Subject: Delivery robot for hotels

Hello,

We make equipment for hotels and sell it through dealers, who install and service it. Their customers are short of night staff and ask for a small robot that takes towels, meals and parcels from reception to the room. We expect to sell 2,000 a year, each with its charging dock.

Staff load it and choose a room on its screen. It must carry 30 kg, hold at least 25 litres, and take a standing bag of 220 x 180 x 300 mm. The goods should stand at least 450 mm above the floor. They stay locked up until the guest is there, even without power. The door opens by itself within 5 seconds. Its edge may never push with more than 75 N, even after a fault, and a trapped hand must come free with the power gone.

It shares corridors and lifts with guests: at most 600 mm wide, 700 long and 1,050 high, 60 kg empty, and able to turn within a 700 mm circle. Loaded, it should reach 1 m/s, climb 1 in 12, and cross 8 mm thresholds and 30 mm lift gaps. If power fails on a ramp it must stay put, yet one person must be able to push it aside.

It has to see people, furniture and stairs. Near obstacles it creeps at 0.3 m/s, and if it still touches somebody it must stop. We need a stop button to IEC 60947-5-5.

It should work for 8 hours, then dock by itself and recharge from 230 V within 6 hours. Docked, it may reach 800 mm from the wall. A child must find no live contacts on the dock.

Dealers' fitters carry hand tools only and must be able to change the battery at the hotel. Robot and dock together should cost us no more than 2,800 euros to make.

Regards,
Product management

# The design

I start with the weights. At 50 kg empty and 30 kg of goods I have 80 kg to move, 785 N. A slope of 1 in 12 takes 65 N, and I allow 25 N for rolling. On a 140 mm wheel that is 90 x 0.07 / 2 = 3.2 N m for each of two driven wheels.

The goods have to stand high, so everything heavy goes low. The battery hangs between the wheels, 38 mm above the floor. The bay's mat lies at 496 mm.

## Six wheels on an uneven floor

The driven wheels sit on the middle line, 380 mm apart, so the robot turns on the spot. Its 590 x 510 mm outline then sweeps a circle of about 615 mm. Wheels at one end would swing the other end out into the lift's passengers.

Two wheels in the middle need casters front and rear. Four casters and two wheels fixed to one plate would bridge a dip and lift the driven wheels. Sprung wheels cure that, but a spring's grip doesn't grow with the load. I choose two rockers instead. Each carries a driven wheel and the caster ahead of it, and pivots 100 mm ahead of the axle. The body stands on both pivots and the two rear casters. The tyres then carry some 30% of the loaded weight, with no spring to set.

The pivot is a turned 16 mm stainless pin in two flanged polymer bushes. The carrier round them is milled aluminium, and rubber buffers end the swing at 6 degrees each way.

Braking decides whether this stays level. I estimate the body at 41 kg, its centre 294 mm above the floor. With 30 kg at the bay's mid-height, the combined centre lies 106 mm behind the pivots and 363 mm above them. The rear casters stay down until 106 / 363 x 9.81 = 2.9 m/s². Rated torque brakes at 1.8.

For the drive I compare gearmotors with hub motors. The cost target settles it: a bought hub motor brings tyre, bearings, encoder and brake in one unit. Rated at 5 N m, 9 at peak, it covers the 3.2 I need. It turns at 980 degrees a second, which would give 1.2 m/s; I cap the drive at 1, so that the robot can stop at stairs. Its 4 N m spring brakes hold 2 x 4 / 0.07 = 114 N without power. A yellow switch on the rear corner frees them with the battery's power, so that staff can push the robot aside.

## A door that takes no room in the corridor

A hinged door would swing at the guest, and a rising one needs height above the bay. I use one curved leaf of 195 mm radius, which turns 120 degrees round the bay, between liner and outer barrel. It costs some width of bay, but 330 mm across the floor still takes the bag, whose diagonal is 284. The opening is about 285 wide at its narrowest and 355 high.

Two aluminium rings carry the leaf in seven acetal rollers. A worm gearmotor drives a 24-tooth pinion against a sector of 180 mm pitch radius, 15:1. At 80 rpm the door takes 120 / 32 = 3.8 s.

The motor's 10 W at 80 rpm is 1.2 N m, or 18 N m at the door and 92 N at its edge: too much. A slip clutch set to 0.8 N m limits that to 0.8 x 15 / 0.195 = 62 N, and lets a hand push the door back although the worm holds it. In normal work a current limit reverses the door at 4 N m, about 21 N. Since the clutch can be pushed through, it is no lock. A spring-thrown 8 mm bolt through the lower ring holds the shut door, and its solenoid draws it only while the door is worked.

## Seeing, touching and stopping

A lidar on top would look over chairs and bags. I put it in a slot 27 mm high, between base and barrel. The price is that the whole upper body stands on three 22 mm steel posts, which with the cable duct shade narrow strips of the view. A depth camera and four drop sensors look down through the same slot. The drop sensors meet the floor about 500 mm beyond the casters. From 1.2 m/s a stop at rated torque would take 1.2² / (2 x 1.8) = 0.40 m of that and leave little for delay. From the capped 1 m/s it takes 1 / (2 x 1.8) = 0.28 m. A second camera looks out under the screen, and a sonar serves for glass.

The skirt is the bumper. It floats on rubber mounts, trips six switches round its edge, and meets a sponge cushion in front after about 2 mm. It stands only 11 mm ahead of the shell, which is short even at creeping speed. One deep enough for full speed would need some 0.28 m and make the robot longer than 700 mm.

The stop button has two closed contacts, each in the coil circuit of its own relay. The driver brakes at once; 0.8 s later the relays drop wheel and door power and the spring brakes close.

## Frame and skin at 2,000 a year

Press tools for a frame wouldn't pay at this volume. I stack flat laser-cut plates on posts and sawn profiles instead. The chassis is 6 mm steel, where weight helps. The four frame plates above are 4 mm aluminium, to save mass and keep the centre low. Brackets are laser-cut and bent.

The visible skin repeats often enough for moulds. Skirt, base shells, barrel and liner are ABS; the door leaf is polycarbonate. Moulding asks for tapered sides and even walls, 3 mm in most places and 4.1 in the barrel, so that the melt reaches its top. The base parts into front and rear halves, which slide off while the barrel stays on. The acetal gear sector is moulded as well, with its teeth and pegs.

## Power, cables and dock

The battery holds 25.6 V x 25 Ah = 640 Wh. I reckon with 80 W on average. I make four boards, for power, control, door and dock, and buy the wheel driver and both computers. The motor leads keep 85 mm free for the suspension's swing. The trunk, the network cable and a camera lead rise through a duct beside the rear post, and the head's cables go up the rear uprights, outside the door's path. The antennas sit on the plastic brow, clear of the metal plate.

The dock's foot runs under the robot, so that docked it reaches 680 mm from the wall. Two sprung plungers meet 80 mm strips in the robot's back and tolerate about 38 mm to either side. They are to stay dead until the dock board senses the robot. Mains ends inside a bought, double-insulated charger. It gives 8 A, because the robot's computers and sensors draw on it while the pack charges.

## Assembly and service

Wheel units, boards and brackets go onto the chassis first. Deck, skirt, lid, battery and base shells follow. Neck plate, cargo floor, door and liner build up from there, then the top plate, barrel, cap and fascia.

To change the battery, a fitter reaches two screws through the lidar slot with a long hex key, slides the rear shell off, unplugs the pack and lowers its tray on four screws. The door drive also comes out downward on its own plate, once the barrel is off.

## What holds and what is still open

- Size: met, 590 x 510 mm and about 930 high; turning circle 615; 680 from the wall when docked. The deeper bumper asked for below adds to the length; the turning circle leaves it (700 - 615) / 2 = 42 mm.
- Mass: 50 kg is an estimate, to be weighed.
- Bay: met, about 32 litres at 496 mm; the bag passes. The 30 kg load is to be tested on the finished frame.
- Door: 3.8 s and 62 N at most, by calculation. The clutch's setting must be tested, since it also frees the hand.
- Locked without power: met by the sprung bolt.
- Speed: met, 1 m/s, where I cap the drive.
- Climbing: torque met, 3.2 N m against 5. The tyres need a friction of about 0.4, to be tested.
- Holding on the ramp: brakes met, 114 N against 65. The tyres need a friction of about 0.28, to be tested on wet floors.
- Pushing aside: missed with a completely flat battery, which can't free the brakes. One sprung hand lever at the rear corner must free both in place of the switch. Its pull on both hubs and its room beside the carriers have to be worked out, and the hubs will cost more. The push itself is to be tested.
- Thresholds: to be tested. An 80 mm caster at an 8 mm step needs 24 / 32 = 0.75 of its load as push, about 200 N loaded. That exceeds the rated 143 N and would ask for a tyre friction of about 0.85, so the robot needs a run-up. Casters large enough to do without one would strike the battery as they swivel. The drive therefore backs off and rolls at each threshold: at 0.3 m/s the robot brings 3.6 J, and lifting the casters' load takes 200 / 0.75 x 0.008 = 2.1 J. Rolling straight across a 30 mm gap, the caster sinks only 3 mm. Lengthways its 22 mm tread would drop in, so the drive must neither turn nor reverse with a caster over the gap.
- Seeing: to be tested. At stairs, 0.28 m of stopping within 0.5 m of sight leaves 0.22 m for delay, and needs a tyre friction of about 0.6. Near mapped stairs I cap the drive at 0.3 m/s.
- Touch at 0.3 m/s: missed. The loaded robot brings 3.6 J, and the bumper gives 10 mm at most. In front its stroke must grow to at least 0.3² / (2 x 1.8) = 0.025 m, plus what the robot covers before the brakes act. The switches overtravel by only 10 mm and the rubber mounts are only 30 long, so both have to be worked out anew, with the chassis edge behind them. At the back the skirt gives only about 4 mm, so in reverse the drive must stay below √(2 x 1.8 x 0.004) = 0.12 m/s, and lower still for the delay. Above these speeds only the sensors protect people, so the drive brakes by itself once one falls silent.
- Stop button: missed. It is bought to the standard, but at 150 mm above the floor one must stoop for it. It must move to the top of the robot, clear of the door. Its seat in the cap and a way for its four wires up past the bay have to be worked out.
- Eight hours: missed once the pack ages. 640 / 80 = 8 h leaves no reserve, and the 80 W are to be tested. To lose a fifth and still last, the pack must start with 640 / 0.8 = 800 Wh, or 31 Ah. Casters, boards and wheel driver leave it hardly any room to grow, so it must still be checked whether that can be had in the present 2.3 x 1.5 x 1.3 = 4.5 litres.
- Docking and charging: to be tested. Computers and sensors, at about 40 W, take 1.5 A of the charger's 8, which makes it 25 / (8 - 1.5) = 3.8 h plus the tail. With 6 A it would be 5.6 h plus the tail. A 31 Ah pack would take 31 / (8 - 1.5) = 4.8 h before the tail.
- Dead dock contacts: not shown yet. The dock board is only an outline with its sockets; how it senses the robot and switches the contacts has to be worked out, then tested with the finished board.
- Battery change: to be tested. Hand tools suffice, but the robot must be raised by about 105 mm to let the pack out under the skirt. No jack reaches the chassis past the skirt, whose edge is 32 mm above the floor, so the fitter lays the robot on its side instead, on a pad that comes with each new pack.
- Cost: not costed. Hub motors, springless rockers, a single door motor and a frame without press tools serve it. Before release, robot and dock must be priced piece by piece against the 2,800 euros.

The model below still lacks the brake lever, the deeper bumper, the stop button on top, the 31 Ah pack and the circuits of all four boards. All five hold up its release.

design.py (build123d, millimetres) builds the pieces and their assembly, and ends with product, the parts list, where each made piece names the folder of its shop programs. Its other words: bodies: what moves as one, the first standing still; joins: how the copies of a body hold; joints: a tree, each at 0 in the pose drawn; stops: copies that meet at the end of a range; couples: gears, screws, belts and cables; followers: pushed along until they touch; rolls: how it runs on the floor; order: each copy with the way it comes from, and how far; show: about six seconds of the product at work; along: threaded on before the wire is fixed; bends: pressed aside as the other moves; carries: the load of its use; yearly: how many are made in a year; spec: the ratings, loads, sizes and flows of such a product; drives: what moves each axis; tools: tool points with their payload; harnesses: wires and cables with their ends, holds and runs, cut to length. Part 1 of 4:

FILE: design.py
"""Hotel delivery robot with its charging dock. X points forward, Y left, Z up."""
import functools
import math

from build123d import *


# ---------------------------------------------------------------- sizes of the skin
# A row is (height, half length, half width) of the rounded oblong that all shells share; a fourth size lengthens its front half.
FULLNESS = 0.72  # of that outline; an ellipse has 0.55
WALL, THIN_WALL, SEAM, CEMENT = 3, 2.5, 0.8, 0.1
BARREL_WALL = 4.1  # so that the melt reaches its top
COVE = 1  # radius in the inside corners of mouldings
GATE_POCKET = (8, 0.7)  # across and deep: room for the stub of a moulding's gate in the piece that it lies on
DRAFT = 1.5
WELL_D, WELL_FLOOR = 11, 3  # floor of a screw well
SHELL_HOLE = 5  # for M4 in barrel and base shells, whose wells stray 0.8 from each other as they shrink

SKIRT_NOSE = 6  # room for the bumper's stroke
SKIRT_TOP, SKIRT_KNEE, SKIRT_Z = (80, 292, 255, SKIRT_NOSE), (39, 289, 252, SKIRT_NOSE), 32  # the bumper: it stands 5 proud of the base, and 11 in front
SKIRT_MOUTH = (280, 243, SKIRT_NOSE)
SKIRT_MOUNTS = [(x, y) for x in (100, -100) for y in (210, -210)]

BASE_FOOT, BASE_KNEE, BASE_TOP = (82, 287, 250), (228, 279, 242), 254
BASE_WELLS = [(x, y) for x in (195, -195) for y in (143, -143)]
PLUG_D, PLUG_DEEP, RUBBER_GRIP = 18, 2, 0.6
SEAM_LEAN = 0.6  # the base parts into two halves; the seam leans by their draft
SONAR_Z, SONAR_PITCH, SONAR_D, PORT_D = 210, 34, 12, 18
STOP_Z, STOP_D = 150, 36
STOP_DISH = (54, 2)  # across and deep: room for the fingers that twist the button free
CONTACT_Z = 116
FAN_AT, SWITCH_AT = (-38, 180), (48, 180)  # y and z at the back
PUSH_AT, PUSH_Z, PUSH_TURN = (-221, -168), 190, 222  # on the rear corner, where a hand reaches it beside the dock or a wall
LIDAR_X, LIDAR_D = 170, 52
NECK_D = 22
NECK_SPOTS = [(156, 170), (156, -170), (-225, 0)]
DUCT_X, DUCT_D, DUCT_WALL = -185, 40, 2

BARREL_FOOT, BARREL_KNEE, BARREL_TOP, BARREL_ROLL = (281, 271, 229), (885, 221, 209), 913, 22
LEDGE_Z, LEDGE_OUT, LEDGE_IN = 900, (196.5, 184.5), (162, 150)  # the seat of the cap
BARREL_WELLS = [(x, side * y) for x, y in ((30, 167), (-95, 154)) for side in (1, -1)]
SILL_Z, MOUTH_LOW, MOUTH_HIGH, MOUTH_R = 493, 155, 163, 45  # the door opening: half widths at sill and top
MOUTH_X, MOUTH_BACK, MOUTH_DRAFT = 260, 70, 3
SILL_LAND = 1  # of the barrel's edge, ahead of the pocket under the bezel's gate
GRILLE_Z, GRILLE_D, GRILLE_PITCH, GRILLE_COUNT = 367, 2.5, (8, 7), (37, 4)

DOOR_R, DOOR_GAP, LEAF_HALF, DOOR_TRAVEL = 195, 3, 56, 120
ARC_Z, ARC_H, ARC_HALF = 870, 6, 53
BROW = [(DOOR_R, ARC_Z + ARC_H), (191, 888), (183, LEDGE_Z)]  # radius and height
BROW_IN, BROW_WELL_R, BROW_WELL_ANGLES = 152, 163, (-33, 33)

CAP_TOP, CAP_FRONT_R, CAP_PLAY = 912, (182, 175), 0.3
PANEL_X, PANEL_Z, PANEL_TILT, PANEL_HALF = 5, 921, 2, (150, 156)
FASCIA_T = 2
CATCH, CATCH_SPOTS = (10, 2), [(x, y) for x in (105, -105) for y in (70, -70)]  # pairs of magnets under the fascia
CATCH_DEEP = 2 * CATCH[1] + CEMENT
NAIL_NOTCH = (14, 30, 2)  # under the fascia's rear edge
MIC_X, MIC_PORT = 140, 6  # the small port ahead of the screen
MIC = (9, 5)  # behind it
SCREEN_X, SCREEN = 26, (109, 175)
SCREEN_GLASS, SCREEN_MODULE, SCREEN_REBATE = (126, 196, 1.8), (114, 184, 5), 2
LIP_BACK, LIP_ROOT, LIP_HALF, LIP_TOP, LIP_R = -260, -120, (60, 92), 920, 32
LIP_EDGE = 9
CAP_WELLS = [(x, y) for x in (85, -85) for y in (114, -114)]

DOCK_BACK, DOCK_DEEP, DOCK_WIDE, DOCK_Z, DOCK_R, DOCK_EDGE = -380, 82, 384, (5, 355), 45, 8
BAND_Z, BAND_H, BAND_T = 150, 12, 2
BAND_SLOT, BAND_SLOT_X, BAND_RIB, BAND_RIBS = 3, 42, 12, (-120, -40, 40, 120)  # the light's way through the housing
DOCK_GATE_Y = BAND_RIBS[2]  # behind the band
DOCK_TOE, DOCK_TOE_W, DOCK_SOLE = -192, 30, 140
DOCK_BOSSES = [(y, z) for y in (130, -130) for z in (112, 305)]
DOCK_POST = 70
INLET_Z = 70

# ---------------------------------------------------------------- sizes of the inside
PLATE, CHASSIS_T, ARM_T = 4, 6, 10
EDGE_BREAK = 0.3  # on cut edges that a hand can reach
CLEAR = {2: 2.4, 3: 3.4, 4: 4.5, 5: 5.5, 6: 6.6, 8: 9}  # ISO 273 clearance holes
PITCH = {2: 0.4, 3: 0.5, 4: 0.7, 5: 0.8, 6: 1, 8: 1.25}  # ISO 261 coarse threads
PLATE_PITCH = {**PITCH, 8: 1, 14: 1.5}  # IEC 60947-5-2 proximity switches have M8 x 1, the lock's nose M14 x 1.5
CLINCH_D, BOARD_LIFT, BOARD_T, BOARD_EDGE = 4.2, 8, 1.6, 5
CHASSIS_Z, DECK_Z, NECK_Z, FLOOR_Z, TOP_Z = 68, 220, 284, 460, ARC_Z - PLATE  # undersides of the five plates
CHASSIS_TOP, DECK_TOP, NECK_TOP, FLOOR_TOP = CHASSIS_Z + CHASSIS_T, DECK_Z + PLATE, NECK_Z + PLATE, FLOOR_Z + PLATE
CHASSIS_HALF, DECK_HALF, FLOOR_HALF = (284, 247), (250, 222), (232, 216)
# Met head-on, the skirt trips a switch after 1.3, meets the cushion after 2 and can give 10 at most, so that it stays ahead of the shell and the latched stop button.
CUSHION = (8, 300)  # deep and wide
BASE_WELL_Z, LID_T, LID_LAP, LID_SPOTS = DECK_TOP + 20, 2, 5, [(x, y) for x in (60, -60) for y in (150, -150)]
LID_Z = BASE_TOP - WALL - LID_T
SHELL_BUFFER_D, SHELL_BUFFER_SPOTS = 25, [(x, side * y) for x, y in ((268, 55), (89, 229), (-89, 229), (-252, 122)) for side in (1, -1)]
STANDOFF_D, STANDOFF_SPOTS = 16, [(128, 174), (128, -174), (-228, 70), (-228, -70)]
END_THREAD = 16  # tapped depth in posts, standoffs, spacers and profiles
PROFILE = 20
PILLAR_SPOTS = [(x, side * y) for x, y in ((130, 140), (-160, 80)) for side in (1, -1)]
UPRIGHT_R, UPRIGHT_ANGLES = 209, (56, -56, 135, -135)
TRUNK_ANGLE, TRUNK_NOTCH = 140, (50, 16)  # the notch lies flush with the side of the upright that the cables are tied to
BUSHING_D = 28

WHEEL_D, WHEEL_W, TRACK = 140, 44, 380
AXLE_D, AXLE_FLATS, AXLE_REACH = 15, 12, 75
HUB_BEARINGS, BRAKE_AT, COVER_SCREW_R = (-24, 11), (-44, -28), 56  # along the axle, from the middle of the tyre
BRAKE_D, LEAD_R = 75, 55
STATOR_R, STATOR_HUB_R, STACK_AT, STACK_L = 45.5, 30, -12, 22  # laminations of electrical steel M270-35A
TEETH, TOOTH_W, SHOE_T, SLOT_MOUTH = 18, 6, 2.5, 2.5
COIL, COIL_END = (11, 10.6), 3  # 24 turns of 1 mm wire on each tooth, six coils to a phase, in star
COIL_R = (STATOR_HUB_R + STATOR_R - SHOE_T) / 2
POLES, POLE, AIR_GAP, YOKE_T = 20, (2.5, 12), 0.5, 3.5  # N38SH magnets in a steel ring
YOKE_R = STATOR_R + AIR_GAP + POLE[0]
CASTER_D, CASTER_W, CASTER_H, CASTER_TRAIL, CASTER_TREAD = 80, 24, 109, 22, 8
CASTER_PLATE, CASTER_HOLES, CASTER_T = 60, 46, 3
FRONT_CASTER, REAR_CASTER = (186, 118), (-176, 134)
CASTER_WAYS, CASTER_SWING = (120, 108), 5  # they swivel in holes of the chassis; the front ones swing forward as they rise
SEAT_R, SEAT_ANGLES, SEAT_OUTLINE = 66, (80, 210, 340), [(-72, -40), (-24, -50), (48, -50), (74, -28), (50, 58), (10, 78), (-30, 56)]
# The body stands on both rear casters and on the pivots of two rockers, each of which carries a drive wheel and the caster ahead of it.
PIVOT_X, PIVOT_Z, ROCK = 100, 94, 6
CARRIER, CARRIER_LEG, CARRIER_RELIEF = (137, 30, 35), 44, 3
CARRIER_X, CARRIER_Y, CARRIER_Z = (CARRIER[0] - CARRIER_LEG) / 2, 130, (WHEEL_D + AXLE_FLATS) / 2
CARRIER_TOP = CASTER_H - CARRIER_Z
BUSH_D, BUSH_L, BUSH_FLANGE, BUSH_PLAY = 18, 12, (24, 1), 0.06  # ISO 3547 flanged bush 16 x 18
PIN_D, PIN_SEAT, PIN_PRESS, PIN_COLLAR = 16, 15.5, 0.05, (22, 2)  # the pin is pressed into the rail up to its collar
END_FLOAT = 0.5  # of the rocker between collar and washer: 0.2 to 1.1 at the limits of journal, bar and flanges
PIN_JOURNAL = CARRIER[1] + 2 * BUSH_FLANGE[1] + END_FLOAT
PIN_L = PIN_COLLAR[1] + PIN_JOURNAL
PIVOT_WASHER, LEAD_IN = (24, 8.4, 2), 0.5  # ISO 7093 washer
RAIL, RAIL_X, RAIL_SCREW_X = (210, 16, 35), 11, (-82, -20, 55, 82)
RAIL_Y = CARRIER_Y + PIN_JOURNAL / 2 - PIN_L - RAIL[1] / 2
CLAMP_H, CLAMP_GAP, CLAMP_SCREW_X = 20, 0.5, 15
ARM_W, ARM_SCREW_X, ARM_EAR = 32, (36, 82), (46, 62)
FRONT_STOP_Y = 188

BATTERY, BATTERY_Z = (230, 150, 130), 38
PAD, PAD_R, PAD_T, PAD_FITTED, PAD_PITCH = (BATTERY[0] - 8, 20), 5, 6, 4, 120
TRAY_T, TRAY_HALF, TRAY_END, TRAY_SCREW_Y = 1.5, 76, 95, 88
TRAY_SCREW_X, STRAP_SCREW_X, TRAY_W = 100, 55, BATTERY[0] - 4
DRIVER, DRIVER_HOLES = (150, 97, 31), (138, 70)
DRIVER_Z = BATTERY_Z + BATTERY[2] + TRAY_T
LANES, LANE_X, LEAD_TIE_Z = {"link": -62, "serial": 62}, {"rear": -104, "middle": -35, "front": 104}, 160  # where cables are tied on the strap

BRACKET_T, FRONT_T = 2, 4  # the front bracket takes a blow on the stop button
FRONT_X, FRONT_FOOT, FRONT_W, FRONT_TOP, FRONT_SCREWS = 261, 34, 76, 222, [(-22, 28), (-22, -28)]
REAR_X, REAR_FOOT, REAR_W, REAR_TOP, REAR_SCREWS = -259, 22, 140, 212, [(-15, 35), (-15, -35)]
PUSH_FOOT, PUSH_W, PUSH_SCREWS = 42, 36, [(-33, 12), (-33, -12)]
STOP_HOLE = 22.3  # IEC 60947-5-1 panel hole
STOP_H = 30  # the mushroom stands 7 behind the skirt; latched 4 further in, it is still proud of the shell, with 4 of its rim free to twist
SONAR_HOLES, LIDAR_HOLES, FAN_HOLES, FAN_T = 56, 43, 40, 15
ROCKER = (19.4, 12.9)
BLOCK, BLOCK_EARS, STRIP, STRIP_PITCH, STUD_PITCH = (46, 92, 25), 110, (16, 80, 1.5), 22, 68
STRIP_R, STUD_D = 2, 3
MOUNT_D, MOUNT_L = 15, 30
EAR_W, EAR_Z = 28, CHASSIS_Z - MOUNT_L
BUMP_ENDS, BUMP_SIDES = 0.21, 0.7  # shares of the way round the skirt, from its end to its side
BUMP_HOLES, BUMP_REACH, BUMP_GAP = 22, 20.5, 0.2  # each switch is set to its gap in the slots of its flange
BOARDS = {"Power board": (90, 160), "Control board": (80, 110), "Door board": (70, 116), "Dock board": (50, 80)}
POWER_AT, CONTROL_AT, DOOR_BOARD_AT, HEAD_AT = (-171, 0), (168, 0), (-80, 0), (-50, 0)
NAV_AT = (10, 4)  # on the left caster seat
COMPUTER, COMPUTER_HOLES = (72, 100), (65.6, 93.6)  # Pico-ITX
SPEAKER_X, SPEAKER, SPEAKER_HOLES, SPEAKER_SCREWS = 222, (45, 100, 22), 112, [(-20, 40), (-20, -40)]
CAMERA, CAMERA_R, CAMERA_HOLES, DROP, DROP_HOLES = (17, 60, 12), 5, 45, (16, 36, 12), 28
EYE_FOOT, EYE_SCREWS, EYE_PLUG_WAY = 26, [(-18, 12), (-18, -12)], (15, 9)  # of the brackets that tilt them down
CAMERA_X, CAMERA_UP, CAMERA_TILT, LENS_D, LENS_SPOTS = 160.5, 23.5, 10, 8, [(0, y) for y in (-20, 0, 20)]
# The upper camera looks squarely through a flat pane of infrared-clear black acrylic; a foam gasket parts its projector from both imagers.
PANE, GASKET_T, GASKET_FITTED, GASKET_HOLE = (17, 62, 1), 2, 1.4, 10
BAY_SILL, BAY_HALF, BAY_FALL, BAY_SPLAY, BAY_LEAN = 5.5, 25.5, 15, 35, 12  # the brow opens out ahead of the pane, clear of the whole view
# Floor camera and drop sensors look down through the neck plate and out of the lidar slot; the drop sensors see the floor 500 beyond the casters.
SENSOR_W, SENSOR_UP, SENSOR_TILT = 54, 15, 30
FLOOR_CAMERA_X, DROP_AT, DROP_SPLAY = 204, (173, 123), 8
SIGHT_X, FLOOR_SIGHT, DROP_SIGHT = 9, (47, 100), (40, 40)
ARC_IN, ARC_SCREW_R, ARC_SCREW_ANGLES = 180, 180, (-47, 47)
ANTENNA, ANTENNA_R, ANTENNA_ANGLES = (12, 40, 0.4), 165, (21, -21, -45)  # on the brow, under the cap

RING_R, RING_Z = DOOR_R + 0.5, (477, 858)  # the upper ring has 1 of end play
RING_BORE_R = (158, 177)
LEAF_H = RING_Z[1] - RING_Z[0] - PLATE
LEAF_IN, LEAF_GATE_R, LEAF_SCREW_R, LEAF_SCREW_ANGLES = 178, 182, 184, (-45, -15, 15, 45)
ROLLER_D, ROLLER_FLANGE, ROLLER_H, ROLLER_PLAY = 18, (23, 2), 7, 0.15
ROLLER_R = RING_R + ROLLER_D / 2 + ROLLER_PLAY
ROLLER_ANGLES = ((0, 120, 170, 240), (64, 180, 296))  # lower, upper; the one beside the pinion keeps a push off the teeth
ROLLER_BEARING, HUB_BEARING = (5, 7.6, 13, 4), (15, 20.4, 32, 9)  # 695 and 6002: bore, split, outside, width
ROLLER_LIFT, SHIM_T, ROLLER_PRESS, ROLLER_LIP_D = 10, 1, 0.08, 10
MODULE, PINION_TEETH, SECTOR_TEETH, PRESSURE_ANGLE, BACKLASH, GEAR_W = 1, 24, 360, 20, 0.3, 8
SECTOR_HALF, SECTOR_IN, SECTOR_MID, SECTOR_SCREW_ANGLES = 66, 158, 168, (-60, -20, 20, 60)
SECTOR_AT = 180 - DOOR_TRAVEL / 2
SECTOR_PEG, SECTOR_PEG_ANGLES, PEG_SLOT = (4, 3), (-54, -14, 14, 54), (5.6, 4.05)  # the ring's slots hold the sector to its radius
PINION_X = -MODULE * (PINION_TEETH + SECTOR_TEETH) / 2
SHAFT_D, SHAFT_FLAT, MAGNET = 8, 7, 6
PINION_HUB, PINION_LEAD_IN = (16, 6.5), 0.4
CLUTCH_D, CLUTCH_AT, SHAFT_L, MOTOR_DROP = 22, (5, 27), 18, 25  # it slips when the door's edge is pushed with 60 N
MOTOR_Z = FLOOR_Z - MOTOR_DROP - BRACKET_T
SET_SCREW_AT = (PINION_HUB[0] / 2, 0, -PINION_HUB[1] / 2)
MOTOR_PLATE, MOTOR_WINDOW, MOTOR_SLOTS, MOTOR_Y = (72, 64), 30, (56, 44), -8
GEARMOTOR_HOLES = [(x, y) for x in (14, -14) for y in (12, -28)]
BUFFER_D, BUFFER_H = 12, 10
BUFFER_ANGLE = SECTOR_AT - SECTOR_HALF - math.degrees(math.asin(BUFFER_D / 2 / SECTOR_MID))
LOCK_X, LOCK_BODY, LOCK_NOSE, LOCK_NUT = 170, (25, 45), (14, 15), (19, 5)  # under the cargo floor; its bolt stands in a slot of the lower door ring
BOLT_D, BOLT_STROKE, BOLT_SLOT, BOLT_ARMATURE = 8, 7, (11, 9.5), (11, -22, -4)
LINER_Z, LINER_R, LINER_FOOT_R = 491, (168, 174.5), 115
THROAT_R, THROAT_TOP = (187.2, 190.5), 849  # sill and jambs carry on those of the bezel, between the leaf's flanges
PILE_PRESS = 0.8  # the leaf runs between two piles
LINER_TAB_ANGLES, LINER_TAB, LINER_TAB_TAPER = (70, 180, 290), 12, 4
MAT_D, MAT_T = 322, 2

DOCK_T, DOCK_BOARD_Z, CHARGER, CHARGER_Y, CHARGER_HOLES = 2, 210, (88, 170, 48), 98, (40, 140)
COLLECTOR, COLLECTOR_EARS, DOCK_STRIP = (40, 24, 32), 40, (8, 350, 2)
PLUNGER_D, PLUNGER_COLLAR, PLUNGER_RANGE = 8, (11, 3), (-7, 5)  # on charge each is pressed in 5 of its 12
PLUNGER_AT = WALL - PLUNGER_RANGE[0]
PLUNGER_L = REAR_X - BLOCK[2] - STRIP[2] - (DOCK_BACK + DOCK_DEEP - COLLECTOR[2] + PLUNGER_AT)

# Hexagon pillars: thread, flats, length, stud.
HEX_PILLARS = {"Board pillar": (3, 5.5, BOARD_LIFT, 6), "Buffer pillar": (6, 10, 10, 6), "Well pillar": (4, 7, BASE_WELL_Z - DECK_TOP, PLATE),
               "Lid pillar": (4, 7, LID_Z - DECK_TOP, PLATE), "Roller pillar": (4, 8, ROLLER_LIFT, PLATE),
               "Stop pillar": (6, 10, 15, CHASSIS_T), "Seat pillar": (6, 10, CASTER_H - CHASSIS_TOP, CHASSIS_T), "Motor pillar": (4, 8, MOTOR_DROP, PLATE),
               "Head pillar": (4, 7, DOCK_DEEP - COLLECTOR[2], 10), "Housing pillar": (4, 7, DOCK_POST, 6)}

# Mouths of the standard sockets: wide, high, deep.
PLUGS = {"XT60": (15.5, 8.2, 8), "XT30": (10.2, 5.2, 6), "JST VH 2": (7.9, 8.5, 7), "Mini-Fit 2x6": (26.4, 9.6, 9), "RJ45": (13.5, 13, 13), "USB-C": (8.4, 2.6, 6.5), "U.FL": (2, 2, 0.8),
         **{f"JST XH {n}": (2.3 + 2.5 * n, 5.7, 5) for n in (2, 4)}, **{f"JST PH {n}": (1.8 + 2 * n, 4.5, 4.5) for n in (2, 3, 4, 6)}}
UP, DOWN, AHEAD, BEHIND, LEFT, RIGHT = (0, 0, 1), (0, 0, -1), (1, 0, 0), (-1, 0, 0), (0, 1, 0), (0, -1, 0)
# Sockets of the bought units, in their own frames: plug, mouth, way out, way of the row
SOCKETS = {
    "Battery": {"out": ("XT60", (-115, 55, 114), BEHIND, LEFT), "data": ("JST PH 3", (-115, 30, 114), BEHIND, LEFT)},
    "Wheel driver": {"power": ("XT60", (-66, -18, 18), BEHIND, LEFT), "release": ("JST VH 2", (-66, 14, 10), BEHIND, LEFT), "bus": ("JST PH 3", (66, -18, 18), AHEAD, LEFT),
                     "left": ("Mini-Fit 2x6", (0, 50, 16), LEFT, AHEAD), "right": ("Mini-Fit 2x6", (0, -50, 16), RIGHT, BEHIND)},
    "Navigation computer": {"net": ("RJ45", (17, -34, 17), UP, AHEAD), "power": ("JST XH 2", (-18, -43, 8.6), UP, AHEAD),
                            "serial": ("JST PH 3", (-3, -44, 7.6), UP, AHEAD), "lidar": ("JST PH 4", (31, -15, 7.6), UP, LEFT),
                            "camera": ("USB-C", (-29, -12, 10), UP, LEFT)},
    "Screen computer": {"net": ("RJ45", (-38, 30, 9.2), BEHIND, LEFT), "power": ("JST XH 4", (-37, -28, 5.4), BEHIND, LEFT), "voice": ("JST PH 2", (37, -15, 4.8), AHEAD, LEFT),
                        "camera": ("USB-C", (37, 0, 3.8), AHEAD, LEFT), "screen": ("USB-C", (37, 28, 3.8), AHEAD, LEFT), "arc": ("JST PH 3", (37, -28, 4.8), AHEAD, LEFT),
                        **{f"aerial {k}": ("U.FL", (x, y, 3), UP, row) for k, (x, y, row) in enumerate(((15, 44, LEFT), (15, -44, LEFT), (-30, 0, AHEAD)))}},
    "Touchscreen": {"in": ("USB-C", (0, 45, -9.5), LEFT, AHEAD)},
    "Depth camera": {"out": ("USB-C", (0, 0, 0), DOWN, LEFT)},
    "Lidar": {"out": ("JST PH 4", (0, 0, 0), DOWN, LEFT)},
    "Sonar": {"out": ("JST PH 4", (0, 0, -4), DOWN, LEFT)},
    "Stop button": {"out": ("JST XH 4", (0, 0, -34), DOWN, LEFT)},
    "Drop sensor": {"out": ("JST PH 3", (0, 0, 0), DOWN, LEFT)},
    "Bumper switch": {"out": ("JST PH 2", (0, 0, 11), UP, LEFT)},
    "Door motor": {"out": ("JST PH 6", (17, -101, -16), AHEAD, UP)},
    "Charger": {"out": ("XT30", (0, -87, 20), RIGHT, AHEAD)},
    "Collector": {"in": ("JST VH 2", (-29, 0, 10), BEHIND, LEFT)},
}


# ---------------------------------------------------------------- shared shapes
ON_FLOOR = (Align.CENTER, Align.CENTER, Align.MIN)
CUT, KEEP = Mode.SUBTRACT, Mode.INTERSECT


def polar(radius, angle):
    return radius * math.cos(math.radians(angle)), radius * math.sin(math.radians(angle))


def slope(length, angle):
    return length * math.tan(math.radians(angle))


def corners(long, wide, at=(0, 0)):
    return [(at[0] + i * long / 2, at[1] + j * wide / 2) for i in (1, -1) for j in (1, -1)]


def grown(size, by):
    return size[0] + 2 * by, size[1] + 2 * by


def board_holes(size, at=(0, 0)):
    return corners(size[0] - 2 * BOARD_EDGE, size[1] - 2 * BOARD_EDGE, at)


def quarter(a, b):
    return [(a, 0), (a, b * FULLNESS), (a * FULLNESS, b), (0, b)]


def oblong(z, a, b, nose=0):
    """The rounded oblong of one row."""
    with BuildSketch(Plane.XY.offset(z)) as plan:
        with BuildLine():
            for i, j in ((1, 1), (-1, 1), (-1, -1), (1, -1)):
                Bezier(quarter(a + nose if i > 0 else -a, j * b)[::i * j])
        make_face()
    return plan.sketch.face()


def on_rim(row, share):
    """Four places on a row's outline, the front ones first; their X points outward."""
    z, a, b, nose = row
    rims = {1: Bezier(quarter(a + nose, b)), -1: Bezier(quarter(a, b))}
    spots = [(i, rim @ share, rim % share) for i, rim in rims.items()]
    return [Plane((i * at.X, j * at.Y, z), x_dir=(i * along.Y, -j * along.X, 0), z_dir=UP).location for i, at, along in spots for j in (1, -1)]


def inset(row, by):
    return row[0], row[1] - by, row[2] - by, *row[3:]


def row_at(low, high, z):
    return tuple(p + (q - p) * (z - low[0]) / (high[0] - low[0]) for p, q in zip(low, high))


def domed(foot, knee, top, roll):
    """A tapered body from row foot to row knee, whose shoulder rolls inward to a flat at height top."""
    turns = [math.radians(t) for t in (5, 25, 45, 65, 85)]
    rise = [(math.sin(t) - math.sin(turns[0])) / (math.sin(turns[-1]) - math.sin(turns[0])) for t in turns]
    rows = [inset((knee[0] + (top - knee[0]) * up, *knee[1:]), roll * (1 - back)) for up, back in zip(rise, rise[::-1])]
    with BuildPart() as body:
        loft([oblong(*foot), oblong(*knee)])
        loft([oblong(*row) for row in rows])
    return body.part


def domed_room(foot, knee, top, roll, wall=WALL):
    """The room inside such a body, open past its foot."""
    way = math.copysign(1, top - foot[0])
    return domed(inset(row_at(foot, knee, foot[0] - way), wall), inset(knee, wall), top - way * WALL, roll - wall)


def pegs(spots, d, low, high, draft=0, plane=Plane.XY):
    """Round pegs of diameter d at low that widen toward high."""
    with BuildPart() as peg:
        if draft:
            Cone(d / 2, d / 2 + slope(high - low, draft), high - low, align=ON_FLOOR)
        else:
            Cylinder(d / 2, high - low, align=ON_FLOOR)
    return [plane.location * Pos(x, y, low) * peg.part.solid() for x, y in spots]


def well_holes(spots, floor, top, d=CLEAR[4]):
    """The hollows of moulded screw wells, with their M4 holes."""
    seat, hole, bore = floor + WELL_FLOOR, d / 2, WELL_D / 2
    well = swept([(0, floor - 1), (hole, floor - 1), (hole, seat), (bore, seat), (bore + slope(top - seat, 2), top), (0, top)], coves=[3])
    return [Pos(spot) * well.solid() for spot in spots]


def well_walls(spots, floor, top):
    return pegs(spots, WELL_D + 4, floor, top, 2)


def swept(points, half=180, coves=(), cove=COVE):
    """A section of (radius, height) points turned about Z, half degrees to each side of X; coves numbers the corners that are rounded."""
    with BuildPart() as ring:
        with BuildSketch(Plane.XZ.rotated((0, 0, -half))) as section:
            Polygon(*points, align=None)
            for k in coves:
                fillet(section.vertices().sort_by_distance((*points[k], 0))[0], cove)
        revolve(axis=Axis.Z, revolution_arc=2 * half)
    return ring.part


def window(plane, size, radius, deep, draft=0):
    """A rounded window that widens away from its plane."""
    with BuildPart() as cutter:
        with BuildSketch(plane):
            RectangleRounded(*size, radius)
        extrude(amount=deep, taper=-draft)
    return cutter.part


def top_face(part):
    return part.faces().sort_by(Axis.Z)[-1]


def boss_roots(room):
    """Where wells and bosses meet the ceiling of a moulding's room."""
    ceiling = room.faces().filter_by(lambda face: face.inner_wires()).sort_by(Axis.Z)[-1]
    return [edge for root in ceiling.inner_wires() for edge in root.edges()]


def facing_x(x, y, z, way=1):
    """An upright plane that looks along X; its own x points down, its y along way times Y."""
    return Plane((x, y, z), x_dir=(0, 0, -1), z_dir=(way, 0, 0))


# ---------------------------------------------------------------- the skin
# A moulding is its outside less its room.
def hollowed(outside, room):
    with BuildPart() as shell:
        add(outside)
        add(room, mode=CUT)
    return shell.part


def skirt_forms():
    roll = SKIRT_KNEE[0] - SKIRT_Z
    with BuildPart() as outside:
        add(domed(SKIRT_TOP, SKIRT_KNEE, SKIRT_Z, roll))
        with BuildSketch(Plane.XY.offset(SKIRT_Z - 1)):  # open underside with four ears
            add(oblong(0, *SKIRT_MOUTH))
            with Locations(*[(x, y + math.copysign(15, y)) for x, y in SKIRT_MOUNTS]):
                SlotCenterToCenter(30, EAR_W, rotation=90, mode=CUT)
        extrude(amount=WALL + 2, mode=CUT)
        add(pegs(SKIRT_MOUNTS, WELL_D, SKIRT_Z - 1, EAR_Z - WELL_FLOOR, -3) + pegs(SKIRT_MOUNTS, CLEAR[4], EAR_Z - WELL_FLOOR, EAR_Z + 1), mode=CUT)
    with BuildPart() as room:
        add(domed_room(SKIRT_TOP, SKIRT_KNEE, SKIRT_Z, roll))
        add(pegs(SKIRT_MOUNTS, WELL_D + 5, SKIRT_Z, EAR_Z, -3), mode=CUT)
    return outside.part, room.part


def make_skirt():
    return hollowed(*skirt_forms())


def base_seam(way, lean=SEAM_LEAN):
    """The plane in which a half of the base ends; it looks into that half."""
    return Plane((way * SEAM / 2, 0, BASE_FOOT[0] - 1), z_dir=(way, 0, -way * slope(1, lean)))


def base_forms(way, lean=SEAM_LEAN):
    """The front (1) or the rear (-1) half of the base. A long hex key reaches its two screws through the lidar slot; it then slides off along X."""
    roll = BASE_TOP - BASE_KNEE[0]
    with BuildPart() as outside:
        add(domed(BASE_FOOT, BASE_KNEE, BASE_TOP, roll))
        add(pegs(BASE_WELLS, PLUG_D - 3, BASE_WELL_Z + WELL_FLOOR, BASE_TOP, 1), mode=CUT)
        add(pegs(BASE_WELLS, SHELL_HOLE, DECK_Z, BASE_TOP), mode=CUT)
        add(pegs(BASE_WELLS, PLUG_D, BASE_TOP - PLUG_DEEP, BASE_TOP), mode=CUT)
        with BuildSketch(Plane.XY.offset(BASE_TOP)):  # the opening that the lid closes
            RectangleRounded(*[2 * v + NECK_D + 2 * SEAM for v in NECK_SPOTS[0]], NECK_D / 2 + SEAM)
            for x, d in ((NECK_SPOTS[2][0], NECK_D), (LIDAR_X, LIDAR_D), (DUCT_X, DUCT_D)):
                with Locations((x / 2, 0)):
                    SlotCenterToCenter(abs(x), d + 2 * SEAM)
        extrude(amount=-WALL - 1, mode=CUT)
        split(bisect_by=base_seam(way, lean))
    with BuildPart() as room:
        add(domed_room(BASE_FOOT, BASE_KNEE, BASE_TOP, roll))
        add(pegs(BASE_WELLS, PLUG_D + 2, BASE_WELL_Z, BASE_TOP, 5), mode=CUT)
    return outside.part, room.part


def base_ports(way):
    """The openings of that half."""
    start, deep = BASE_KNEE[1] - 14, 80
    if way > 0:
        ahead, (wide, sunk), hole = facing_x(start, 0, 0), STOP_DISH, STOP_D + 3
        skin = Plane((row_at(BASE_FOOT, BASE_KNEE, STOP_Z)[1], 0, STOP_Z), z_dir=(BASE_KNEE[0] - BASE_FOOT[0], 0, BASE_FOOT[1] - BASE_KNEE[1]))
        with BuildPart() as port:
            add(skin.location * swept([(0, -sunk), (STOP_D / 2, -sunk), (wide - STOP_D / 2, sunk), (wide, deep), (0, deep)]))
            add(pegs([(-STOP_Z, 0)], wide, 0, deep, plane=ahead), mode=KEEP)
            add(pegs([(-STOP_Z, 0)], hole, 0, deep, plane=ahead))
        return pegs([(-SONAR_Z, side * SONAR_PITCH / 2) for side in (1, -1)], PORT_D, 0, deep, plane=ahead) + [port.part.solid()]
    return [window(facing_x(-start, 0, CONTACT_Z, -1), grown(BLOCK, 1), 5, deep, 1),
            window(facing_x(-start, *SWITCH_AT, -1), (24, 30), 4, deep, 1),
            window(facing_x(PUSH_AT[0] + 20, PUSH_AT[1] - 6, PUSH_Z, -1), (26, 20), 4, start + deep + PUSH_AT[0] + 20, 1),
            *(window(facing_x(-start, FAN_AT[0], FAN_AT[1] + 8 * k, -1), (3.5, 46), 1.5, deep, 1) for k in range(-2, 3))]


def base_shell(way):
    with BuildPart() as shell:
        add(hollowed(*base_forms(way)))
        add(base_ports(way), mode=CUT)
    return shell.part


def make_front_shell():
    return base_shell(1)


def make_rear_shell():
    return base_shell(-1)


def mouth(less=0):
    """The U of the door opening; it flares toward the front."""
    top = BARREL_TOP + 20
    with BuildPart() as opening:
        for x in (MOUTH_BACK, MOUTH_X):
            by = less + slope(MOUTH_X - x, MOUTH_DRAFT)
            with BuildSketch(Plane.YZ.offset(x)) as u:
                Polygon((by - MOUTH_LOW, SILL_Z + by), (MOUTH_LOW - by, SILL_Z + by), (MOUTH_HIGH - by, top), (by - MOUTH_HIGH, top), align=None)
                fillet(u.vertices().group_by(Axis.Y)[0], MOUTH_R - by)
        loft()
    return opening.part


@functools.cache
def barrel_body():
    return domed(BARREL_FOOT, BARREL_KNEE, BARREL_TOP, BARREL_ROLL)


SILL_X = row_at(BARREL_FOOT, BARREL_KNEE, SILL_Z)[1]


def barrel_forms():
    seat, rim = (LEDGE_Z, *LEDGE_OUT), inset((BARREL_TOP + 1, *LEDGE_OUT), -1)
    with BuildPart() as outside:
        add(barrel_body())
        loft([oblong(*seat), oblong(*rim)], mode=CUT)
        loft([oblong(LEDGE_Z - WALL - 1, *LEDGE_IN), oblong(*inset((LEDGE_Z + 1, *LEDGE_IN), -0.5))], mode=CUT)
        add(mouth(), mode=CUT)
        wide, deep = GATE_POCKET
        block((wide, wide, WALL), (SILL_X - SILL_LAND - wide / 2, 0, SILL_Z + slope(MOUTH_X - SILL_X, MOUTH_DRAFT) - deep), CUT)
        with BuildSketch(Plane((0, LEDGE_OUT[1] - CAP_PLAY + deep - wide / 2, LEDGE_Z - deep))):  # beside the cap's gate; it runs out under the rim
            Rectangle(2 * wide, wide)
        extrude(amount=BARREL_TOP - LEDGE_Z, taper=-0.5, mode=CUT)
        with BuildSketch(Plane.XY.offset(LEDGE_Z - 0.3)):  # the notch for the cap's rear lip
            tip, root = (half + 0.5 for half in LIP_HALF)
            Polygon((LIP_BACK, tip), (LIP_BACK, -tip), (LIP_ROOT, -root), (LIP_ROOT, root), align=None)
        extrude(amount=LIP_TOP - LEDGE_Z, taper=-1, mode=CUT)
        add(well_holes(BARREL_WELLS, ARC_Z, LEDGE_Z + 1, SHELL_HOLE), mode=CUT)
    with BuildPart() as room:
        add(domed_room(BARREL_FOOT, BARREL_KNEE, BARREL_TOP, BARREL_ROLL, BARREL_WALL))
        loft([oblong(*inset(row_at(seat, rim, LEDGE_Z - WALL), -WALL)), oblong(*inset(rim, -WALL))], mode=CUT)
        add(well_walls(BARREL_WELLS, ARC_Z, LEDGE_Z), mode=CUT)
    return outside.part, room.part


def grille():
    """The staggered speaker holes."""
    (across, up), (count, rows) = GRILLE_PITCH, GRILLE_COUNT
    spots = [(up * (j - (rows - 1) / 2), across * (i - (count - j % 2 - 1) / 2)) for j in range(rows) for i in range(count - j % 2)]
    return pegs(spots, GRILLE_D, 0, 70, plane=facing_x(BARREL_KNEE[1] - 6, 0, GRILLE_Z))


def make_barrel():
    with BuildPart() as barrel:
        add(hollowed(*barrel_forms()))
        add(grille(), mode=CUT)
    return barrel.part


def door_sweep(more=0):
    """The room that door, brow and cap keep free behind the bezel."""
    edge = [(DOOR_R + DOOR_GAP, FLOOR_Z), (DOOR_R + DOOR_GAP, ARC_Z), (BROW[1][0] + 2, BROW[1][1]), (BROW[2][0] + 1, LEDGE_Z), (BROW[2][0] + 1, BARREL_TOP + 2)]
    return swept([(0, FLOOR_Z), *[(r + more, z) for r, z in edge], (0, BARREL_TOP + 2)])


def make_door_bezel():
    with BuildPart() as bezel:
        add(mouth(CEMENT))
        add(mouth(CEMENT + WALL), mode=CUT)
        add(barrel_body(), mode=KEEP)
        add(door_sweep(), mode=CUT)
    return bezel.part


def camera_bay(wall=0):
    """The bay ahead of the camera's pane, with a wall round it."""
    with BuildPart() as bay:
        for ahead in (0, DOOR_R - CAMERA_X):
            sill, half = BAY_SILL + wall + slope(ahead, BAY_FALL), BAY_HALF + wall + slope(ahead, BAY_SPLAY)
            wide = half + slope(sill + PANE[0], BAY_LEAN)
            with BuildSketch(Plane(PANE_FACE).offset(ahead)):
                Polygon((sill, -half), (sill, half), (-PANE[0], wide), (-PANE[0], -wide), align=None)
        loft()
    return bay.part


def camera_notch():
    """The room for pane and camera behind that bay, open upward."""
    with BuildPart() as notch:
        for down, more in ((PANE[0] / 2 + 1, 0.5), (-PANE[0], 1.5)):
            x, _, z = (PANE_FACE * Pos(down, 0)).position
            with BuildSketch(Plane((x, 0, z))):
                Rectangle(x - BROW_IN + 5 * more, PANE[1] + 2 * more, align=(Align.MAX, Align.CENTER))
        loft()
    return notch.part


def brow_forms():
    with BuildPart() as outside:
        with BuildSketch(Plane.XZ.rotated((0, 0, -ARC_HALF))):
            with BuildLine():
                ThreePointArc(*BROW)
                Polyline(BROW[2], (BROW_IN, LEDGE_Z), (BROW_IN - 1, BROW[0][1]), BROW[0])
            make_face()
        revolve(axis=Axis.Z, revolution_arc=2 * ARC_HALF)
        for side in (1, -1):  # drafted ends
            end = Plane((0, 0, BROW[0][1] - 1), z_dir=(*polar(1, side * (ARC_HALF + 90)), slope(1, 3)))
            split(bisect_by=end, keep=Keep.BOTTOM)
        spots = [polar(BROW_WELL_R, a) for a in BROW_WELL_ANGLES]
        add(pegs(spots, WELL_D + 7, ARC_Z - 1, BROW[1][1]))
        add(well_holes(spots, ARC_Z, LEDGE_Z + 1), mode=CUT)
        add([camera_bay(), camera_notch()], mode=CUT)
    with BuildPart() as room:
        with BuildSketch(Plane.XZ.rotated((0, 0, 180))) as section:
            with BuildLine():
                foot, knee, top = (BROW[0][0] - THIN_WALL, BROW[0][1]), (BROW[1][0] - THIN_WALL, BROW[1][1] - 0.5), (BROW[2][0] - 1, LEDGE_Z - THIN_WALL)
                ThreePointArc(foot, knee, top)
                Polyline(top, (0, top[1]), (0, ARC_Z - 2), (foot[0] + 1, ARC_Z - 2), foot)
            make_face()
            fillet(section.vertices().sort_by_distance((*top, 0))[0], THIN_WALL)
        revolve(axis=Axis.Z)
        add(well_walls(spots, ARC_Z, LEDGE_Z), mode=CUT)
        fillet(boss_roots(room), COVE)
        add([camera_bay(THIN_WALL), camera_notch()], mode=CUT)
    return outside.part, room.part


def make_brow():
    return hollowed(*brow_forms())


def make_camera_pane():
    return window(Plane.XY, PANE[:2], 2, PANE[2])


def make_camera_gasket():
    with BuildPart() as gasket:
        with BuildSketch():
            RectangleRounded(*CAMERA[:2], CAMERA_R)
            pierce((GASKET_HOLE, LENS_SPOTS))
        extrude(amount=GASKET_T)
    return gasket.part


def make_light_arc():
    """A light guide: the strip shines into its inner edge."""
    with BuildPart() as arc:
        add(swept([(ARC_IN, 0), (DOOR_R, 0), (DOOR_R - 0.2, ARC_H), (DOOR_R - WALL, ARC_H), (DOOR_R - WALL - 0.2, THIN_WALL), (ARC_IN, THIN_WALL)], ARC_HALF))
        spots = [polar(ARC_SCREW_R, a) for a in ARC_SCREW_ANGLES]
        add(pegs(spots, 10, 0, THIN_WALL))
        add(pegs(spots, CLEAR[3], 0, THIN_WALL), mode=CUT)
        for side in (1, -1):
            split(bisect_by=Plane((0, 0, -1), z_dir=(*polar(1, side * (ARC_HALF + 90)), slope(1, 3))), keep=Keep.BOTTOM)
    return arc.part


PANEL = Plane(Pos(PANEL_X, 0, PANEL_Z) * Rot(0, PANEL_TILT, 0))


def cap_body(wall):
    """Deck, screen plinth and rear lip; less a wall, it is the room in them, which has round corners."""
    low = LEDGE_Z - bool(wall)
    with BuildPart() as notch:  # the front steps back between the jambs to the brow's circle
        with BuildSketch(Plane.YZ.offset(MOUTH_BACK)):
            half = MOUTH_HIGH - 5 + wall
            Polygon((-half, LEDGE_Z - 2), (half, LEDGE_Z - 2), (half + 0.5, CAP_TOP + 1), (-half - 0.5, CAP_TOP + 1), align=None)
        extrude(amount=MOUTH_X - MOUTH_BACK)
        cone = [row_at((LEDGE_Z, CAP_FRONT_R[0]), (CAP_TOP, CAP_FRONT_R[1]), z) for z in (LEDGE_Z - 3, CAP_TOP + 2)]
        add(swept([(0, LEDGE_Z - 3), *[(r - wall, z) for z, r in cone], (0, CAP_TOP + 2)]), mode=CUT)
    with BuildPart() as lip:
        for turn in (4, 24, 44, 64, 84):  # its edge is a quarter ellipse
            by = wall + (LIP_EDGE - wall) * (1 - math.cos(math.radians(turn)))
            up = (math.sin(math.radians(turn)) - math.sin(math.radians(4))) / (math.sin(math.radians(84)) - math.sin(math.radians(4)))
            with BuildSketch(Plane.XY.offset(low + (LIP_TOP - wall - low) * up)) as plan:
                tip, root = (half - by for half in LIP_HALF)
                Polygon((LIP_BACK + by, tip), (LIP_BACK + by, -tip), (LIP_ROOT, -root), (LIP_ROOT, root), align=None)
                fillet(plan.vertices().group_by(Axis.X)[0], LIP_R - by)
        loft()
    with BuildPart() as plinth:
        loft([oblong(*inset((CAP_TOP - WALL - 1, *PANEL_HALF), wall - 2)).moved(Pos(PANEL_X, 0)), PANEL.location * oblong(*inset((-wall, *PANEL_HALF), wall))])
        if wall:
            fillet(top_face(plinth).edges(), COVE)
    with BuildPart() as cap:
        loft([oblong(*inset((low, *LEDGE_OUT), CAP_PLAY + wall)), oblong(*inset((CAP_TOP - wall, *LEDGE_OUT), 2 * CAP_PLAY + wall))])
        add(notch.part, mode=CUT)
        if wall:
            fillet(top_face(cap).edges(), COVE)
        add([plinth.part, lip.part])
        if not wall:
            fillet(cap.edges(Select.NEW), COVE)
    return cap.part


def cap_recesses(wall):
    """The rebate for the screen's glass and the nail notch, with a wall round them."""
    return [window(Plane(PANEL.location * Pos(x, 0, -deep - wall)), grown(size, wall), 2 + wall, deep + wall + 1, 3)
            for x, size, deep in ((SCREEN_X, grown(SCREEN_GLASS, 0.4), SCREEN_REBATE), (-PANEL_HALF[0], NAIL_NOTCH, NAIL_NOTCH[2]))]


def cap_forms():
    with BuildPart() as outside:
        add(cap_body(0))
        add(pegs(CAP_WELLS, WELL_D + 10, ARC_Z - 1, LEDGE_Z + 1))
        add(well_holes(CAP_WELLS, ARC_Z, PANEL_Z + 10) + pegs(CATCH_SPOTS, CATCH[0] + 0.3, -CATCH_DEEP, 1, 3, PANEL) + cap_recesses(0), mode=CUT)
        add(pegs([(MIC_X, 0)], MIC[0] - RUBBER_GRIP, -WALL, 1, 3, PANEL), mode=CUT)
        add(window(Plane(PANEL.location * Pos(SCREEN_X, 0, -SCREEN_REBATE - WALL)), grown(SCREEN_MODULE, 0.8), 1, 6, 2), mode=CUT)
    with BuildPart() as room:
        add(cap_body(THIN_WALL))
        add(pegs(CAP_WELLS, WELL_D + 12, ARC_Z - 2, LEDGE_Z))
        add(well_walls(CAP_WELLS, ARC_Z, PANEL_Z + 10) + pegs(CATCH_SPOTS, CATCH[0] + 4, -CATCH_DEEP - 2, 0, 3, PANEL), mode=CUT)
        fillet(boss_roots(room), COVE)
        add(cap_recesses(THIN_WALL), mode=CUT)
    return outside.part, room.part


def make_top_cap():
    return hollowed(*cap_forms())


def make_fascia():
    with BuildPart() as fascia:
        with BuildSketch():
            add(oblong(*inset((0, *PANEL_HALF), 0.5)))
            with Locations((SCREEN_X, 0)):
                RectangleRounded(*SCREEN, 3, mode=CUT)
            pierce((MIC_PORT, [(MIC_X, 0)]))
        extrude(amount=FASCIA_T)
    return fascia.part


def leaf_moulding():
    """Wall and two stiffening flanges; each has a land that seats on its ring, and only 1 degree of draft under the washers."""
    land, fall = LEAF_SCREW_R + 3, 0.3
    low = [(DOOR_R - WALL, WALL + fall / 2), (LEAF_IN, WALL - fall / 2), (LEAF_IN, 0), (land, 0), (DOOR_R, fall)]
    return swept(low + [(r, LEAF_H - z) for r, z in low[::-1]], LEAF_HALF, (0, -1))


def make_door_leaf():
    with BuildPart() as leaf:
        add(leaf_moulding())
        add(pegs([polar(LEAF_SCREW_R, a) for a in LEAF_SCREW_ANGLES], CLEAR[3], 0, LEAF_H), mode=CUT)
    return leaf.part


def sleeve_forms():
    """Pressed into its port from inside, the sleeve keeps the shell's noise from the transducer."""
    seat, bore = (PORT_D + RUBBER_GRIP) / 2, SONAR_D / 2 - 0.15
    return (swept([(0, 0), (seat + 2, 0), (seat + 2, 2), (seat, 2), (seat, 5.5), (seat - 0.5, 6), (0, 6)]),
            swept([(0, 0), (bore + 1.5, 0), (bore, 1.5), (bore, 6), (0, 6)]))


def make_sonar_sleeve():
    return hollowed(*sleeve_forms())


def dock_body(wall):
    """The dock's housing less a wall, from its open back at x = 0."""
    with BuildPart() as body:
        with BuildSketch(facing_x(0, 0, sum(DOCK_Z) / 2)):
            Rectangle(DOCK_Z[1] - DOCK_Z[0] - 2 * wall, DOCK_WIDE - 2 * wall)
        extrude(amount=DOCK_DEEP - wall, taper=DRAFT)
        fillet(body.edges().filter_by(Axis.Z).group_by(Axis.X)[-1], DOCK_R - wall)
        ends = body.faces().sort_by(Axis.Z)
        fillet([e for face in (ends[0], ends[-1]) for e in face.edges() if e.center().X > 1], DOCK_EDGE - wall)
    return body.part


def dock_forms():
    with BuildPart() as slot:  # behind the band, across the front and round both corners
        add(window(facing_x(BAND_SLOT_X, 0, BAND_Z), (BAND_SLOT, DOCK_WIDE + 10), 1, DOCK_DEEP, 1))
        add([window(facing_x(DOCK_DEEP - 2 * WALL, y, BAND_Z), (BAND_H, BAND_RIB), 1, 3 * WALL, -2) for y in BAND_RIBS], mode=CUT)
    with BuildPart() as outside:
        add(dock_body(0))
        add(window(facing_x(DOCK_DEEP - WALL - 1, 0, CONTACT_Z), grown(COLLECTOR, 1), 4, WALL + 2, 2), mode=CUT)
        add(slot.part, mode=CUT)
    with BuildPart() as room:
        add(dock_body(WALL))
        bosses, back = [(-z, y) for y, z in DOCK_BOSSES], facing_x(0, 0, 0)
        add(pegs(bosses, 10, DOCK_POST, DOCK_DEEP, 1, back), mode=CUT)
        add(pegs(bosses, 5, DOCK_POST - 1, DOCK_POST + 9, plane=back))
        with BuildSketch(Plane.XZ.offset(-DOCK_WIDE / 2 - 2)) as notch:  # for the mains plug
            Polygon((0, INLET_Z - 17), (34, INLET_Z - 15), (34, INLET_Z + 15), (0, INLET_Z + 17), align=None)
            fillet(notch.vertices().group_by(Axis.X)[-1], 4)
        extrude(amount=10)
    return outside.part, room.part


def make_dock_housing():
    return hollowed(*dock_forms())

def band_forms():
    with BuildPart() as outside:
        with BuildSketch(facing_x(2, 0, BAND_Z)):
            Rectangle(BAND_H + 1, DOCK_WIDE + 20)
        extrude(amount=DOCK_DEEP + BAND_T, taper=1)
        add(dock_body(-BAND_T), mode=KEEP)
    with BuildPart() as room:
        add(dock_body(-0.05))
        add(pegs([(-BAND_Z, DOCK_GATE_Y)], GATE_POCKET[0], 0, GATE_POCKET[1], -30, facing_x(DOCK_DEEP, 0, 0)))  # over the housing's gate
    return outside.part, room.part


def make_dock_light_band():
    return hollowed(*band_forms())


# ---------------------------------------------------------------- frame
SIDES = {"left": 1, "right": -1}
FRONT, REAR = Pos(FRONT_X, 0, CHASSIS_TOP), Pos(REAR_X, 0, CHASSIS_TOP) * Rot(0, 0, 180)
CROSSWISE = Pos(0, 0, CHASSIS_TOP) * Rot(0, 0, 90)  # of battery tray and strap
SPEAKER_FOOT, CAMERA_FOOT = Pos(SPEAKER_X, 0, FLOOR_Z) * Rot(180, 0, 0), Pos(CAMERA_X, 0, ARC_Z)
FLOOR_CAMERA_FOOT, PUSH_CORNER = Pos(FLOOR_CAMERA_X, 0, NECK_TOP), Pos(*PUSH_AT, DECK_Z) * Rot(0, 0, PUSH_TURN) * Rot(180, 0, 0)
DROP_FEET = [Rot(0, 0, turn) * Pos(DROP_AT[0], side * DROP_AT[1], NECK_TOP) * Rot(0, 0, side * DROP_SPLAY) for turn in (0, 180) for side in SIDES.values()]
SKIRT_INSIDE = inset(row_at(SKIRT_TOP, SKIRT_KNEE, CHASSIS_TOP), WALL)
BUMPS = [place * Pos(-BUMP_GAP - BUMP_REACH, 0) for place in on_rim(SKIRT_INSIDE, BUMP_ENDS) + on_rim(SKIRT_INSIDE, BUMP_SIDES)[:2]]
HANDED = {1: Location(), -1: Pos(0, 0, ARM_T) * Rot(180, 0, 0)}  # turned over, a left seat or arm is a right one
SEATS = [Pos(REAR_CASTER[0], side * REAR_CASTER[1], CASTER_H) * HANDED[side] for side in SIDES.values()]


def spread(places, spots):
    """Where spots of a piece lie in plan, for each of its places."""
    return [tuple((place * Pos(*spot)).position)[:2] for place in places for spot in spots]


def across(pitch):
    return [(0, pitch / 2), (0, -pitch / 2)]


def in_line(xs):
    return [(x, 0) for x in xs]


def both_sides(x, y):
    return [(x, side * y) for side in SIDES.values()]


def stop_reach(pillar):
    """How far along an arm, from the pivot, it comes down on a buffer on such a pillar at the end of its swing."""
    top, swing = CHASSIS_TOP + HEX_PILLARS[pillar][2] + BUFFER_H, math.radians(ROCK)
    return round(((CASTER_H - PIVOT_Z) * math.cos(swing) + PIVOT_Z - top) / math.sin(swing), 1)


ARM_TAIL = PIVOT_X - stop_reach("Buffer pillar")
FRONT_STOP_X = round(PIVOT_X + polar(stop_reach("Stop pillar"), ROCK)[0] + polar(CASTER_H - PIVOT_Z, ROCK)[1] - SHELL_BUFFER_D / 2, 1)
FRONT_STOPS, REAR_STOPS = both_sides(FRONT_STOP_X, FRONT_STOP_Y), both_sides(ARM_TAIL, CARRIER_Y)
RAIL_SPOTS = [spot for x in RAIL_SCREW_X for spot in both_sides(x, RAIL_Y)]
CLAMP_SPOTS, ARM_PAD = in_line((CLAMP_SCREW_X, -CLAMP_SCREW_X)), (FRONT_CASTER[0], FRONT_CASTER[1] - CARRIER_Y)
SEAT_HOLES, NAV_SPOTS = [polar(SEAT_R, a) for a in SEAT_ANGLES], corners(*COMPUTER_HOLES, NAV_AT)
SEAT_SPOTS = spread(SEATS, SEAT_HOLES)
TRAY_SPOTS, STRAP_SPOTS = (corners(2 * x, 2 * TRAY_SCREW_Y) for x in (TRAY_SCREW_X, STRAP_SCREW_X))
BRACKET_SPOTS = spread([FRONT], FRONT_SCREWS) + spread([REAR], REAR_SCREWS)
BUMP_SPOTS = spread(BUMPS, across(BUMP_HOLES))
BASE_BOARD_SPOTS = board_holes(BOARDS["Power board"], POWER_AT) + board_holes(BOARDS["Control board"], CONTROL_AT)
DOOR_BOARD_SPOTS, HEAD_SPOTS = board_holes(BOARDS["Door board"], DOOR_BOARD_AT), corners(*COMPUTER_HOLES, HEAD_AT)
UPRIGHT_SPOTS = [polar(UPRIGHT_R, a) for a in UPRIGHT_ANGLES]
ROLLER_SPOTS = [[polar(ROLLER_R, a) for a in angles] for angles in ROLLER_ANGLES]
GEARMOTOR_SPOTS = spread([Pos(PINION_X, 0)], GEARMOTOR_HOLES)
MOTOR_PLATE_SPOTS = corners(*MOTOR_SLOTS, (PINION_X, MOTOR_Y))
END_SWITCH_SPOTS = [polar(SECTOR_MID, SECTOR_AT + turn) for turn in (0, DOOR_TRAVEL)]
BUFFER_SPOTS = [polar(SECTOR_MID, side * BUFFER_ANGLE) for side in (1, -1)]
LINER_FEET = [polar(LINER_FOOT_R, a) for a in range(0, 360, 72)]
LEAF_SPOTS = [polar(LEAF_SCREW_R, a) for a in LEAF_SCREW_ANGLES]
SECTOR_SPOTS = [polar(SECTOR_MID, SECTOR_AT + a) for a in SECTOR_SCREW_ANGLES]
PEG_SLOTS = [Rot(0, 0, SECTOR_AT + a) * Pos(SECTOR_MID, 0) * Rot(0, 0, 90) for a in SECTOR_PEG_ANGLES]
BROW_SPOTS, ARC_SPOTS = [polar(BROW_WELL_R, a) for a in BROW_WELL_ANGLES], [polar(ARC_SCREW_R, a) for a in ARC_SCREW_ANGLES]

# Holes tapped through the flat pieces, by thread size.
TAPPED = {
    "Chassis": {3: BUMP_SPOTS + BASE_BOARD_SPOTS, 4: TRAY_SPOTS + STRAP_SPOTS + BRACKET_SPOTS,
                6: SHELL_BUFFER_SPOTS + SEAT_SPOTS + FRONT_STOPS + REAR_STOPS},
    "Caster seat": {3: NAV_SPOTS, 5: corners(CASTER_HOLES, CASTER_HOLES)},
    "Rocker arm": {5: corners(CASTER_HOLES, CASTER_HOLES, ARM_PAD)},
    "Deck": {3: spread([PUSH_CORNER], PUSH_SCREWS), 4: BASE_WELLS + LID_SPOTS},
    "Neck plate": {3: spread([FLOOR_CAMERA_FOOT, *DROP_FEET], EYE_SCREWS)},
    "Cargo floor": {3: spread([SPEAKER_FOOT], SPEAKER_SCREWS), 4: ROLLER_SPOTS[0] + LINER_FEET + BUFFER_SPOTS + MOTOR_PLATE_SPOTS, 8: END_SWITCH_SPOTS},
    "Top plate": {3: ARC_SPOTS + spread([CAMERA_FOOT], EYE_SCREWS), 4: ROLLER_SPOTS[1] + BARREL_WELLS + CAP_WELLS + BROW_SPOTS},
    "Lower door ring": {3: LEAF_SPOTS + SECTOR_SPOTS},
    "Upper door ring": {3: LEAF_SPOTS},
}
CLINCHED = {"Neck plate": DOOR_BOARD_SPOTS, "Top plate": HEAD_SPOTS}  # drilled for self-clinching standoffs
THICK_PLATES = {"Chassis": CHASSIS_T, "Caster seat": ARM_T, "Rocker arm": ARM_T}


def pierce(*holes):
    """Takes round holes, each (diameter, spots), out of the open sketch."""
    for d, spots in holes:
        with Locations(*spots):
            Circle(d / 2, mode=CUT)


def edges_broken(blank, t):
    """A piece of sheet t thick with its outline and windows rounded on both sides, as the brush leaves them."""
    def through(edge):
        return edge.geom_type == GeomType.LINE and abs(edge.length - t) < 1e-3

    with BuildPart() as piece:
        add(blank)
        rims = {edge for face in piece.faces() if any(map(through, face.edges())) for edge in face.edges() if not through(edge)}
        fillet([edge for edge in piece.edges() if edge in rims and not (edge.is_closed and edge.length < 2 * math.pi * CLEAR[8])], EDGE_BREAK)
    return piece.part


def trunk_notches():
    for side in (1, -1):
        with Locations(polar(DOOR_R + 4 + TRUNK_NOTCH[0] / 2, side * TRUNK_ANGLE)):
            SlotOverall(*TRUNK_NOTCH, rotation=side * TRUNK_ANGLE, mode=CUT)


def chassis_blank():
    front, outer = WHEEL_D / 2 + 6, (TRACK + WHEEL_W) / 2 + 6
    with BuildSketch() as wheel_ways:  # stepped for tyre, brake and carrier
        for back, inner in ((front, TRACK - outer), (BRAKE_D / 2 + 6, CARRIER_Y + CARRIER[1] / 2 - 1), (CARRIER_LEG / 2 + 8, RAIL_Y + RAIL[1] / 2)):
            with Locations((-back, inner)):
                Rectangle(front + back, outer - inner, align=Align.MIN)
        fillet(wheel_ways.vertices(), 5)
        mirror(about=Plane.XZ)
    with BuildPart() as plate:
        with BuildSketch():
            add(oblong(0, *CHASSIS_HALF))
            RectangleRounded(BATTERY[0] + 3, BATTERY[1] + 3, 4, mode=CUT)
            add(wheel_ways.sketch, mode=CUT)
            pierce(*zip(CASTER_WAYS, (both_sides(FRONT_CASTER[0] + CASTER_SWING, FRONT_CASTER[1]), both_sides(*REAR_CASTER))))
            pierce((CLEAR[8], STANDOFF_SPOTS), (CLEAR[6], RAIL_SPOTS), (CLEAR[4], SKIRT_MOUNTS), *TAPPED["Chassis"].items())
        extrude(amount=CHASSIS_T)
    return plate.part


def make_chassis():
    return edges_broken(chassis_blank(), CHASSIS_T)
